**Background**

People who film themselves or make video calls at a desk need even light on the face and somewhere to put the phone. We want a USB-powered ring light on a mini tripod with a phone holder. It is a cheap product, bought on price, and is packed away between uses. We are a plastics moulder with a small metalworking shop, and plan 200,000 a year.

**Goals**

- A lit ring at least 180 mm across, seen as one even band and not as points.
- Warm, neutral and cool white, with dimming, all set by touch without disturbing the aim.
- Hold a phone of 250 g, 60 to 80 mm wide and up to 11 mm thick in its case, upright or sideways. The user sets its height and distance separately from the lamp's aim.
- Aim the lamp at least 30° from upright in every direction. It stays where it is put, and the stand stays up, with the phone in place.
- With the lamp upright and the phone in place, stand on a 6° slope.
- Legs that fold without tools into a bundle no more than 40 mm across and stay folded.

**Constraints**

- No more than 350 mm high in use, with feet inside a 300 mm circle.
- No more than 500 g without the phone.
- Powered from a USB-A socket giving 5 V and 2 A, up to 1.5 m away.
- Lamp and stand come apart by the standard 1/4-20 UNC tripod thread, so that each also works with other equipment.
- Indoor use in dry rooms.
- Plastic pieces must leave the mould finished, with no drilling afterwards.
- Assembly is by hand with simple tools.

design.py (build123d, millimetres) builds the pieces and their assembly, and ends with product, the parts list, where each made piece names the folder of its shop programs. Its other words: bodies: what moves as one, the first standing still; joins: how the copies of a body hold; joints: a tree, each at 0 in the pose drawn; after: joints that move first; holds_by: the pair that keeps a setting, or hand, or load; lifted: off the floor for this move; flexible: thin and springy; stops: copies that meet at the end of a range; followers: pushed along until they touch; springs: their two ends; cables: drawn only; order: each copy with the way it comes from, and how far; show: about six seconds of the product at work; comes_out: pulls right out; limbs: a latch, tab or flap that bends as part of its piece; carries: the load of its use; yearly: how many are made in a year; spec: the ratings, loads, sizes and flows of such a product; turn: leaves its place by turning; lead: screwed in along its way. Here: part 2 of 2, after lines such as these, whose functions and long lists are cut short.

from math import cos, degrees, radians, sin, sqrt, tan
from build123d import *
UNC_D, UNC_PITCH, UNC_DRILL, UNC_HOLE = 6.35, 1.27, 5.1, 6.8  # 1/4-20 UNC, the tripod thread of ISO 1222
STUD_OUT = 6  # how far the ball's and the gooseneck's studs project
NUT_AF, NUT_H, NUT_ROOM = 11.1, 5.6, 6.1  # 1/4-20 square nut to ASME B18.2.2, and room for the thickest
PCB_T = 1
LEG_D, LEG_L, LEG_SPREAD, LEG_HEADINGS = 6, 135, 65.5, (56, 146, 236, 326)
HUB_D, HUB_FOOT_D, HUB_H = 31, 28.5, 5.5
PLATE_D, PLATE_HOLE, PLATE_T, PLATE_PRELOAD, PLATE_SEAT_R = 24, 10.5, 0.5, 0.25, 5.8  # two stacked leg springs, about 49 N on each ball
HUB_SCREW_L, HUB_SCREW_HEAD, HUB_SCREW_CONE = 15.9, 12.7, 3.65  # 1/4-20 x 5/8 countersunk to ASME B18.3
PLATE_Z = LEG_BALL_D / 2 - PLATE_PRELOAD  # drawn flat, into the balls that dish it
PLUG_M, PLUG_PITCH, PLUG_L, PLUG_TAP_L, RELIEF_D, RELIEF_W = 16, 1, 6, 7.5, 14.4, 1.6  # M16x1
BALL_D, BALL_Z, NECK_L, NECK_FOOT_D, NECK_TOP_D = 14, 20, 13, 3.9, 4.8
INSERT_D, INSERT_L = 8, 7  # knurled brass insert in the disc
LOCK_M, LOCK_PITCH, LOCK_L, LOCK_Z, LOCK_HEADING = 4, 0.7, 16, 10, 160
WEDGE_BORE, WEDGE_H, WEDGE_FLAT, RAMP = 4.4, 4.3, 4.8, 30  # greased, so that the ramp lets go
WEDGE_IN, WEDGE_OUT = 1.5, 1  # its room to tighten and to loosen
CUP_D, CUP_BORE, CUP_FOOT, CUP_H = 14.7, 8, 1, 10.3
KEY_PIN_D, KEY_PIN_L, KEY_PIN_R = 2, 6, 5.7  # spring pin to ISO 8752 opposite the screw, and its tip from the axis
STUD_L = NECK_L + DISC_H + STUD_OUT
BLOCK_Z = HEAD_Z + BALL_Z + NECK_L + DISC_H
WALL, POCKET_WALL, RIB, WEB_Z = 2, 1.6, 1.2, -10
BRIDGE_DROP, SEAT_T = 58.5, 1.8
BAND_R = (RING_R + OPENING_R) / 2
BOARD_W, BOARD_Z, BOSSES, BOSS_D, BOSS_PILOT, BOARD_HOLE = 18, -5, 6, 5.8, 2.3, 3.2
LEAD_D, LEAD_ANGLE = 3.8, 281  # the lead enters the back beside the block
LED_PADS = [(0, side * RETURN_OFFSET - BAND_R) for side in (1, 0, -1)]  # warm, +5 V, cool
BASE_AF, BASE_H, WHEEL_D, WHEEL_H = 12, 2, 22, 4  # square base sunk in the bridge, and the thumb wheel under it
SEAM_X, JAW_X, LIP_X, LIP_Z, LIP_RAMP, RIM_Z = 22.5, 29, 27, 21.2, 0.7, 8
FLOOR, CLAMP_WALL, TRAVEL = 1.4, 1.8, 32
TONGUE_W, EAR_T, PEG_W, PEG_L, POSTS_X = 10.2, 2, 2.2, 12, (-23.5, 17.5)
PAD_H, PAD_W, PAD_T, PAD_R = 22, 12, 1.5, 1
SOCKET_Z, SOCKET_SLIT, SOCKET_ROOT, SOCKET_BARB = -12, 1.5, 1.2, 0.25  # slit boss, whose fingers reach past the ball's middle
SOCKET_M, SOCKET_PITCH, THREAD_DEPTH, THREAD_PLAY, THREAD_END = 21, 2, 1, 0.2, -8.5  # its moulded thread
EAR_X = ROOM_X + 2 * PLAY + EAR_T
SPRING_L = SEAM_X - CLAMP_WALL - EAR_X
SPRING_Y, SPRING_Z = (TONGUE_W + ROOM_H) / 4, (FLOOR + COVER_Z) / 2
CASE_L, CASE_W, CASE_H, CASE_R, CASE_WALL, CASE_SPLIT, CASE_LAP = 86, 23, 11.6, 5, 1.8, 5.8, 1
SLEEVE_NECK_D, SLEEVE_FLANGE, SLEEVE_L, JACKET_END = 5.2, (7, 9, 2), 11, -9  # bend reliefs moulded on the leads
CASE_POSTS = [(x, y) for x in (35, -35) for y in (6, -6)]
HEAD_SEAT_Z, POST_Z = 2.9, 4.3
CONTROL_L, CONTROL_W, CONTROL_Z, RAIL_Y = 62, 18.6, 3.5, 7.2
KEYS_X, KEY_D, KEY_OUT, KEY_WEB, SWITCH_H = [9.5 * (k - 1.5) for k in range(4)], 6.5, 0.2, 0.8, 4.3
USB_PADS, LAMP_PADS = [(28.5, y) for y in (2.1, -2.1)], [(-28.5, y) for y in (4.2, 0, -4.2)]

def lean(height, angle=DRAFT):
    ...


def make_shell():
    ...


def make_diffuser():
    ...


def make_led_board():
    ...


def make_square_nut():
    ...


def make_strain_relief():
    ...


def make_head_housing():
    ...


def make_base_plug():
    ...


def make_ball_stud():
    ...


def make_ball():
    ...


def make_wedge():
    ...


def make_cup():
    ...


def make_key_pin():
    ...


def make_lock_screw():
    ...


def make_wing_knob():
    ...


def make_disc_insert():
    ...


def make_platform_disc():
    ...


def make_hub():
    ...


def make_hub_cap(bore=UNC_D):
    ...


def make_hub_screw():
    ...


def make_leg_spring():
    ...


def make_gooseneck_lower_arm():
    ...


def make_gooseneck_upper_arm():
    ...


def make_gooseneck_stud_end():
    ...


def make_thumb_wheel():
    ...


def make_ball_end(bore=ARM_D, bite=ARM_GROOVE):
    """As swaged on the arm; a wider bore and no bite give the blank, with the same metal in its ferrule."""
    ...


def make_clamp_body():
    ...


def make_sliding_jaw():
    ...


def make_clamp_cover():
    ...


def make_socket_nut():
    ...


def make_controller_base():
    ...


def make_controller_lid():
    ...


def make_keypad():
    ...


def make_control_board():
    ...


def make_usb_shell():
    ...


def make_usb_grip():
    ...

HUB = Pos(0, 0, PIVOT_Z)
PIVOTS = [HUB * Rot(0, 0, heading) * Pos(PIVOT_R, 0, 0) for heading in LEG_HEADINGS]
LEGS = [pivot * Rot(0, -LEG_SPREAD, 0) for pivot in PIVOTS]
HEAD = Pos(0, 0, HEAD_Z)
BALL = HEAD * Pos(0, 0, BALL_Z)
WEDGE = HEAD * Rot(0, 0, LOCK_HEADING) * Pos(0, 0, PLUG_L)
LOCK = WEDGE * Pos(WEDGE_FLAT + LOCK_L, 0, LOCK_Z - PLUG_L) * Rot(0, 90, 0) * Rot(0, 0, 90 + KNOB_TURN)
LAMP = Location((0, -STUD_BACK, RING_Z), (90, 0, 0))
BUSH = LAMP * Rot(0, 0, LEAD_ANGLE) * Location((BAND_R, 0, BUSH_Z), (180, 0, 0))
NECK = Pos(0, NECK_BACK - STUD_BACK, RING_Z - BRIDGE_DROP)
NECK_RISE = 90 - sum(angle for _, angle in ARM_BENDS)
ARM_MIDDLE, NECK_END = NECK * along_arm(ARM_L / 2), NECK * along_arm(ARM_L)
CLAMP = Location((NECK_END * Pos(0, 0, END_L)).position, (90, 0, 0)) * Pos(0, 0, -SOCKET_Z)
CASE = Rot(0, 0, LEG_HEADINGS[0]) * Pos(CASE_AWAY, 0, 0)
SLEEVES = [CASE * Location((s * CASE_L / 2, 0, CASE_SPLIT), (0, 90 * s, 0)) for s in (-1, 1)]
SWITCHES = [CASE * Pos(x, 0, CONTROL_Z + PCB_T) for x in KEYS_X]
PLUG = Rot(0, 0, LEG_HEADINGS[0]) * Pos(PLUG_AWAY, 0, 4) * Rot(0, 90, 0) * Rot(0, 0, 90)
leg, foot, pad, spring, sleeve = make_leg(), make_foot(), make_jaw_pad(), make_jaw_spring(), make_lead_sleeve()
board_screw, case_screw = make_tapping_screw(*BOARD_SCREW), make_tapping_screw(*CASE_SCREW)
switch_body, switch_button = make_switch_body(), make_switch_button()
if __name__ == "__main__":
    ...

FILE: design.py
    assembly = Compound(children=[
        HUB * Rot(0, 0, LEG_HEADINGS[0]) * make_hub(),  # Hub-1
        HUB * make_hub_cap(),  # Hub cap-1
        *[HUB * Pos(0, 0, PLATE_Z + k * PLATE_T) * make_leg_spring() for k in (0, 1)],  # Leg spring
        HUB * Pos(0, 0, -HUB_H) * make_hub_screw(),  # Hub screw-1
        *[place * leg for place in LEGS],  # Leg
        *[place * Pos(0, 0, -LEG_L) * foot for place in LEGS],  # Foot
        HEAD * make_base_plug(),  # Base plug-1
        HEAD * make_head_housing(),  # Head housing-1
        WEDGE * make_wedge(),  # Wedge-1
        WEDGE * make_cup(),  # Cup-1
        WEDGE * Location((-KEY_PIN_R, 0, LOCK_Z - PLUG_L), (0, -90, 0)) * make_key_pin(),  # Key pin-1
        LOCK * make_lock_screw(),  # Lock screw-1
        LOCK * make_wing_knob(),  # Wing knob-1
        BALL * make_ball_stud(),  # Ball stud-1
        BALL * make_ball(),  # Ball-1
        BALL * Pos(0, 0, NECK_L) * make_platform_disc(),  # Platform disc-1
        BALL * Pos(0, 0, NECK_L) * make_disc_insert(),  # Disc insert-1
        LAMP * make_shell(),  # Shell-1
        LAMP * make_diffuser(),  # Diffuser-1
        LAMP * Pos(0, 0, BOARD_Z) * make_led_board(),  # LED board-1
        *[LAMP * Pos(0, 0, BOARD_Z + PCB_T) * place * board_screw for place in PolarLocations(BAND_R, BOSSES)],  # Board screw
        Pos(0, 0, BLOCK_Z + SEAT_T) * make_square_nut(),  # Square nut-1
        NECK * Pos(0, 0, -BASE_H - WALL - WHEEL_H) * make_thumb_wheel(),  # Thumb wheel-1
        BUSH * make_strain_relief(),  # Strain relief-1
        NECK * make_gooseneck_stud_end(),  # Gooseneck stud end-1
        NECK * make_gooseneck_lower_arm(),  # Gooseneck lower arm-1
        NECK * make_gooseneck_upper_arm(),  # Gooseneck upper arm-1
        NECK_END * make_ball_end(),  # Ball end-1
        CLAMP * make_socket_nut(),  # Socket nut-1
        CLAMP * make_clamp_body(),  # Clamp body-1
        CLAMP * make_sliding_jaw(),  # Sliding jaw-1
        CLAMP * make_clamp_cover(),  # Clamp cover-1
        *[CLAMP * Location((EAR_X, s * SPRING_Y, SPRING_Z), (0, 90, 0)) * spring for s in (1, -1)],  # Jaw spring
        *[CLAMP * Location((s * JAW_X, 0, LIP_Z - 0.2 - PAD_W / 2), (0, -90 * s, 0)) * pad for s in (-1, 1)],  # Jaw pad
        *[CLAMP * Location((x, 0, 0), (180, 0, 0)) * case_screw for x in POSTS_X],  # Case screw
        CASE * make_controller_base(),  # Controller base-1
        CASE * make_controller_lid(),  # Controller lid-1
        CASE * make_keypad(),  # Keypad-1
        CASE * Pos(0, 0, CONTROL_Z) * make_control_board(),  # Control board-1
        *[place * switch_body for place in SWITCHES],  # Switch body
        *[place * switch_button for place in SWITCHES],  # Switch button
        *[CASE * Location((x, y, HEAD_SEAT_Z), (180, 0, 0)) * case_screw for x, y in CASE_POSTS],  # Case screw
        *[place * sleeve for place in SLEEVES],  # Lead sleeve
        PLUG * make_usb_shell(),  # USB shell-1
        PLUG * make_usb_grip(),  # USB grip-1
    ])


def at(place, x=0, y=0, z=0):
    return list((place * Pos(x, y, z)).position)


def way(place, x=0, y=0, z=0):
    return list((place * Pos(x, y, z)).position - place.position)


def copies(name, *numbers):
    return [f"{name}-{n}" for n in numbers]


def made(name, material, finish="black plastic", **more):
    return {name: {"folder": name.lower().replace(" ", "_"), "material": material, "finish": finish, **more}}


def thread(male, d, pitch, z0, z1):
    return {"male": male, "d": d, "pitch": pitch, "from": [0, 0, z0], "to": [0, 0, z1]}


def put(names, direction=None, travel=30):
    return {"put": names if isinstance(names, list) else [names], **({"from": direction, "travel": travel} if direction else {})}


UP, DOWN, FRONT, BACK = [0, 0, 1], [0, 0, -1], [0, -1, 0], [0, 1, 0]
UNC = UNC_D, UNC_PITCH
GOOSENECK = "gooseneck, stiff grade, 8.1 x 3.8 mm, 101 long, 1/4-20 stud on a 12 mm square base at one end, ordered to hold 0.7 N m"
SWITCH, USB = "SMD tactile switch 6 x 6, 4.3 high, 2.6 N", "USB plug, USB-A, moulded on a 3.8 mm cable, 2 A"
UNDER_LIP = [[0, -9, 0], [3, 0, 0], [0, -30, 0]]
REAR = Rot(0, 0, LEG_HEADINGS[0])
KEYS, KEY_SWING = ("power key", "brighter key", "colour key", "dimmer key"), 4.2

product = {
    "name": "Desktop ring light on a four-legged mini stand, with phone holder",
    "yearly": 200000,
    "pieces": {
        **made("Shell", "ABS"),
        **made("Diffuser", "PC", "#fdebd8 plastic"),
        **made("LED board", "FR4", "white plastic"),  # solder mask
        **made("Head housing", "aluminium 6061-T6", "black anodised", threads=[thread(False, PLUG_M, PLUG_PITCH, 0, PLUG_TAP_L)]),
        **made("Base plug", "aluminium 6061-T6", "black anodised", threads=[thread(True, PLUG_M, PLUG_PITCH, PLUG_L, RELIEF_W)]),
        **made("Ball stud", "bolt steel 23MnB4", "chrome", threads=[thread(True, *UNC, STUD_L, NECK_L)]),
        **made("Ball", "PA6-GF30"),
        **made("Cup", "acetal (POM)"),
        **made("Wedge", "zinc", "zinc"),
        **made("Wing knob", "ABS"),
        **made("Platform disc", "ABS"),
        **made("Hub", "zinc", "black paint"),
        **made("Hub cap", "zinc", "black paint"),
        **made("Leg spring", "stainless spring steel 301", "stainless steel", flexible=True),
        **made("Leg", "free-cutting steel 11SMnPb30", "black paint"),
        **made("Foot", "TPE"),
        **made("Ball end", "aluminium 6061-T6", "black anodised", set=True),
        **made("Socket nut", "ABS"),
        **made("Clamp body", "ABS"),
        **made("Sliding jaw", "ABS"),
        **made("Clamp cover", "ABS"),
        **made("Jaw spring", "spring steel", "steel"),
        **made("Jaw pad", "foam", "black rubber"),
        **made("Controller base", "ABS"),
        **made("Controller lid", "ABS"),
        **made("Keypad", "silicone", "dark grey plastic"),
        **made("Control board", "FR4", "green plastic"),
        "Lock screw": {"bought": "ISO4017 M4x16", "finish": "blackened steel"},
        "Board screw": {"bought": "TAPPING 2.9x9.5"},
        "Case screw": {"bought": "TAPPING 2.2x6.5", "finish": "blackened steel"},
        "Hub screw": {"bought": "countersunk socket screw 1/4-20 x 5/8 with a locking patch", "material": "steel", "finish": "zinc steel",
                      "threads": [thread(True, *UNC, HUB_SCREW_CONE, HUB_SCREW_L)]},
        "Square nut": {"bought": "square nut 1/4-20", "material": "steel", "finish": "zinc steel", "threads": [thread(False, *UNC, 0, NUT_H)]},
        "Thumb wheel": {"bought": "knurled lock wheel 1/4-20, 22 x 4", "material": "aluminium", "finish": "black anodised", "threads": [thread(False, *UNC, 0, WHEEL_H)]},
        "Key pin": {"bought": "slotted spring pin ISO 8752 2 x 6", "material": "spring steel", "finish": "blackened steel", "flexible": True},
        "Lead sleeve": {"bought": "bend relief moulded on a 3.8 mm lead", "material": "pvc", "finish": "black plastic"},
        "Disc insert": {"bought": "knurled moulded-in insert 1/4-20, 8 x 7", "material": "brass", "finish": "brass", "threads": [thread(False, *UNC, 0, INSERT_L)]},
        "Strain relief": {"bought": "snap-in strain relief for a 3.8 mm cord", "material": "pa6", "finish": "black plastic", "grams": 0.54},
        "Gooseneck stud end": {"bought": GOOSENECK, "material": "steel", "finish": "black paint", "threads": [thread(True, *UNC, -BASE_H, -BASE_H - STUD_OUT)]},
        "Gooseneck lower arm": {"bought": GOOSENECK, "material": "steel", "finish": "black paint", "grams": 14},
        "Gooseneck upper arm": {"bought": GOOSENECK, "material": "steel", "finish": "black paint", "grams": 14},
        "Switch body": {"bought": SWITCH, "material": "pa6", "finish": "black plastic", "grams": 0.25},
        "Switch button": {"bought": SWITCH, "material": "pom", "finish": "grey plastic", "grams": 0.03},
        "USB shell": {"bought": USB, "material": "stainless steel 304", "finish": "nickel", "grams": 0.9},
        "USB grip": {"bought": USB, "material": "pvc, with a copper cable", "finish": "black plastic", "grams": 5.5},
    },
    "bodies": {
        "stand": ["Hub-1"],
        **{f"leg {n}": [f"Leg-{n}", f"Foot-{n}"] for n in (1, 2, 3, 4)},
        "wing screw": ["Lock screw-1", "Wing knob-1"],
        "wedge": ["Wedge-1"],
        "cup": ["Cup-1"],
        "lamp": ["Ball stud-1", "Ball-1", "Platform disc-1", "Disc insert-1", "Shell-1", "Diffuser-1", "LED board-1", *copies("Board screw", *range(1, BOSSES + 1)),
                 "Square nut-1", "Strain relief-1", "Thumb wheel-1", "Gooseneck stud end-1", "Gooseneck lower arm-1"],
        "neck end": ["Gooseneck upper arm-1", "Ball end-1"],
        "clamp": ["Clamp body-1", "Clamp cover-1", "Jaw pad-1", *copies("Case screw", 1, 2), *copies("Jaw spring", 1, 2)],
        "socket nut": ["Socket nut-1"],
        "jaw": ["Sliding jaw-1", "Jaw pad-2"],
    },
    "joins": [
        *[[f"Foot-{n}", f"Leg-{n}", "press"] for n in (1, 2, 3, 4)],
        ["Wing knob-1", "Lock screw-1", "overmould"], ["Ball-1", "Ball stud-1", "overmould"], ["Platform disc-1", "Disc insert-1", "overmould"],
        ["Base plug-1", "Head housing-1", "glue"],  # thread locker
        ["Key pin-1", "Head housing-1", "press"],
        ["Square nut-1", "Shell-1", "glue"],  # a drop keeps it in its pocket while the stud is out
        ["Ball end-1", "Gooseneck upper arm-1", "crimp"],  # the ferrule is swaged all round
        ["Diffuser-1", "Shell-1", "snap"], ["Strain relief-1", "Shell-1", "snap"],
        ["Jaw pad-1", "Clamp body-1", "glue"], ["Jaw pad-2", "Sliding jaw-1", "glue"],  # self-adhesive
        *[[body, "Control board-1", "solder"] for body in copies("Switch body", 1, 2, 3, 4)],
    ],
    "joints": [
        *[{"name": f"fold {n}", "type": "hinge", "on": "stand", "moves": f"leg {n}", "at": at(pivot), "axis": way(pivot, y=1), "range": [0, LEG_SPREAD],
           "lifted": True, "holds_by": ["Leg spring-1", f"Leg-{n}"]} for n, pivot in enumerate(PIVOTS, 1)],
        # at 0 screw, wedge, cup and ball bear on each other; tightening further only strains them
        {"name": "lock", "type": "screw", "on": "stand", "moves": "wing screw", "at": at(LOCK), "axis": way(LOCK, z=1), "pitch": LOCK_PITCH, "range": [0, 4320], "comes_out": True},
        {"name": "wedge", "type": "slide", "on": "stand", "moves": "wedge", "at": at(WEDGE), "axis": way(WEDGE, 1), "range": [0, WEDGE_OUT]},
        {"name": "cup", "type": "slide", "on": "stand", "moves": "cup", "at": at(WEDGE, z=CUP_H / 2), "axis": DOWN, "range": [0, lean(WEDGE_OUT, RAMP)]},
        # it turns all round, and leans past 40 with the neck in the notch; with a phone in the clamp, the stand tips from about 40 forward or 79 back
        {"name": "aim", "type": "ball", "on": "stand", "moves": "lamp", "at": at(BALL), "axis": UP, "range": {"tilt": [-40, 40], "lean": [-40, 90]},
         "after": {"lock": 180}, "holds_by": ["Cup-1", "Ball-1"]},
        {"name": "bend", "type": "ball", "on": "lamp", "moves": "neck end", "at": at(ARM_MIDDLE), "axis": way(ARM_MIDDLE, z=1), "range": {"tilt": [-30, 30], "lean": [-30, 30], "turn": [-5, 5]},
         "holds_by": ["Gooseneck lower arm-1", "Gooseneck upper arm-1"]},
        {"name": "swivel", "type": "ball", "on": "neck end", "moves": "clamp", "at": at(CLAMP, z=SOCKET_Z), "axis": FRONT, "range": {"tilt": [-23, 23], "lean": [-10, 50]},
         "holds_by": ["Clamp body-1", "Ball end-1"]},
        # at 0 the nut's cone lies on the fingers, with half a turn of room left to tighten; only taking it right off needs the neck in line
        {"name": "loosen", "type": "screw", "on": "clamp", "moves": "socket nut", "at": at(CLAMP), "axis": BACK, "pitch": SOCKET_PITCH, "range": [0, 1260],
         "comes_out": True, "after": {"swivel.lean": NECK_RISE}},
        {"name": "open", "type": "slide", "on": "clamp", "moves": "jaw", "at": at(CLAMP, SEAM_X, 0, SPRING_Z), "axis": [1, 0, 0], "range": [0, TRAVEL]},
    ],
    # as the screw backs off, the lamp's weight on the cup drives the wedge after it
    "followers": [{"joint": "wedge", "between": ["Wedge-1", "Lock screw-1"], "toward": 1}, {"joint": "cup", "between": ["Cup-1", "Wedge-1"], "toward": 1}],
    "stops": [
        {"joint": "wedge", "at": WEDGE_OUT, "between": ["Wedge-1", "Head housing-1"]},
        *[{"joint": f"fold {n}", "at": angle, "between": [f"Leg-{n}", stop]} for n in (1, 2, 3, 4) for angle, stop in ((0, "Hub cap-1"), (LEG_SPREAD, "Hub-1"))],
        {"joint": "open", "at": 0, "between": ["Sliding jaw-1", "Clamp body-1"]},
        {"joint": "open", "at": TRAVEL, "between": ["Sliding jaw-1", "Clamp cover-1"]},
    ],
    # each key sinks straight on its web, 0.2 to the switch and 0.25 with it
    "limbs": [{"name": key, "of": "Keypad-1", "box": [[x - 4.5, -RAIL_Y + 1, CASE_SPLIT], [x + 4.5, 4.5, CASE_H + 2]], "at": at(CASE, x, 1 - RAIL_Y, CASE_H - CASE_WALL - KEY_WEB / 2),
               "axis": way(CASE, -1), "range": [0, KEY_SWING], "with": [f"Switch button-{n}"]} for n, (key, x) in enumerate(zip(KEYS, KEYS_X), 1)],

    "springs": [{"copy": f"Jaw spring-{n}", "from": ["jaw", at(CLAMP, EAR_X, s * SPRING_Y, SPRING_Z)], "to": ["clamp", at(CLAMP, EAR_X + SPRING_L, s * SPRING_Y, SPRING_Z)]}
                for n, s in ((1, 1), (2, -1))],

    "cables": [  # both leads are drawn short; they are 0.5 and 1.5 m long, with cores of 24 AWG
        {"d": LEAD_D, "finish": "black rubber", "through": [
            ["lamp", at(BUSH, z=-7), BACK], ["lamp", at(BUSH, z=5), BACK], ["stand", at(REAR, 36, 0, 95), DOWN],
            *[["stand", at(REAR, r, 0, z), way(REAR, 2, 0, -1)] for r, z in ((70, 43), (130, 14))],
            *[["stand", at(SLEEVES[0], z=z), way(CASE, 1)] for z in (SLEEVE_L, JACKET_END)]]},
        {"d": LEAD_D, "finish": "black rubber", "through": [
            *[["stand", at(SLEEVES[1], z=z), way(CASE, 1)] for z in (JACKET_END, SLEEVE_L)], ["stand", at(PLUG, z=-28), way(CASE, 1)]]},
        *[{"d": 1, "finish": f"{colour} plastic", "through": [["lamp", at(BUSH, z=-7), FRONT], ["lamp", at(LAMP, x, y, BOARD_Z), FRONT]]}
          for (x, y), colour in zip(LED_PADS, ("yellow", "red", "white"))],
        *[{"d": 1, "finish": f"{colour} plastic", "through": [["stand", at(CASE, s * (CASE_L / 2 + JACKET_END), y / 4, CASE_SPLIT + 0.5), way(CASE, -s)], ["stand", at(CASE, x, y, CONTROL_Z + PCB_T), DOWN]]}
          for s, pads, colours in ((-1, LAMP_PADS, ("yellow", "red", "white")), (1, USB_PADS, ("red", "black"))) for (x, y), colour in zip(pads, colours)],
    ],
    "order": [
        put("Hub-1"), put(copies("Leg", 1, 2, 3, 4), UP), put("Leg spring-1", UP), put("Leg spring-2", UP), put("Hub cap-1", UP), put("Hub screw-1", DOWN),
        *[put(f"Foot-{n}", way(place, z=-1)) for n, place in enumerate(LEGS, 1)],
        {"group": "head", "steps": [
            {"group": "ball", "steps": [put("Ball stud-1"), put("Ball-1", DOWN)]},
            put("Head housing-1"), put("@ball", DOWN, 55), put("Cup-1", DOWN), put("Key pin-1", way(LOCK, z=-1)), {**put("Wedge-1", DOWN), "greased": True},
            {"group": "wing screw", "steps": [put("Lock screw-1"), put("Wing knob-1", way(LOCK, z=1))]}, {**put("@wing screw", way(LOCK, z=1)), "greased": True}, put("Base plug-1", DOWN),
            {"group": "disc", "steps": [put("Disc insert-1"), put("Platform disc-1", UP)]}, put("@disc", UP)]},
        put("@head", UP),
        {"group": "lamp", "steps": [
            put("Shell-1"), put("Square nut-1", BACK), put("Strain relief-1", BACK), put("LED board-1", FRONT),
            put(copies("Board screw", *range(1, BOSSES + 1)), FRONT), put("Diffuser-1", FRONT)]},
        put("@lamp", UP),
        {"group": "neck", "steps": [
            put(["Gooseneck stud end-1", "Gooseneck lower arm-1", "Gooseneck upper arm-1"]), put("Ball end-1", way(NECK_END, z=1)), put("Thumb wheel-1", DOWN)]},
        put("@neck", BACK, 90),  # it slides into the bridge without turning, and the wheel draws it down
        {"group": "clamp", "steps": [
            put("Clamp body-1"), {"group": "jaw", "steps": [put("Sliding jaw-1"), put(copies("Jaw spring", 1, 2), [1, 0, 0], 2)]},
            {"put": ["@jaw"], "path": UNDER_LIP}, {"put": ["Clamp cover-1"], "path": UNDER_LIP},
            put(copies("Case screw", 1, 2), BACK), put("Jaw pad-1", [1, 0, 0], 10), put("Jaw pad-2", [-1, 0, 0], 10),
            {**put("Socket nut-1", BACK, 16), "lead": SOCKET_PITCH, "at": at(CLAMP)}]},
        put("@clamp", FRONT),  # with its nut slack, the socket snaps over the ball
        {"group": "controller", "steps": [
            put("Controller base-1"),
            {"group": "control board", "steps": [put("Control board-1"), *[put([f"Switch body-{n}", f"Switch button-{n}"], UP) for n in (1, 2, 3, 4)]]},
            put("@control board", UP), put(copies("Lead sleeve", 1, 2), UP), put("Keypad-1", UP), put("Controller lid-1", UP), put(copies("Case screw", 3, 4, 5, 6), DOWN)]},
        put("@controller", UP), put(["USB shell-1", "USB grip-1"], UP),  # both leads are soldered in before lamp and controller are shut
    ],
    "show": [
        {"move": {"power key": KEY_SWING}, "seconds": 0.2}, {"move": {"power key": 0}, "seconds": 0.2}, {"light": True, "seconds": 0.6},
        {"move": {"lock": 180}, "seconds": 0.6}, {"move": {"aim.lean": 15, "aim.turn": -30}, "seconds": 1.2}, {"move": {"lock": 0}, "seconds": 0.6},
        {"move": {"open": TRAVEL}, "seconds": 0.8}, {"move": {"open": 0}, "seconds": 0.5},
        {"move": {"loosen": 90}, "seconds": 0.4}, {"move": {"swivel.turn": 90}, "seconds": 1}, {"move": {"loosen": 0}, "seconds": 0.4},
    ],
    "carries": [{"on": copies("Jaw pad", 1, 2), "newtons": 2.5}],  # a phone of 250 g
    "spec": {"volts": 5, "watts": 8, "size": [None, None, 310], "grams": 440,
             "mates": [["Base plug-1", "1/4-20"], ["Ball stud-1", "1/4-20"], ["Square nut-1", "1/4-20"]]},
}
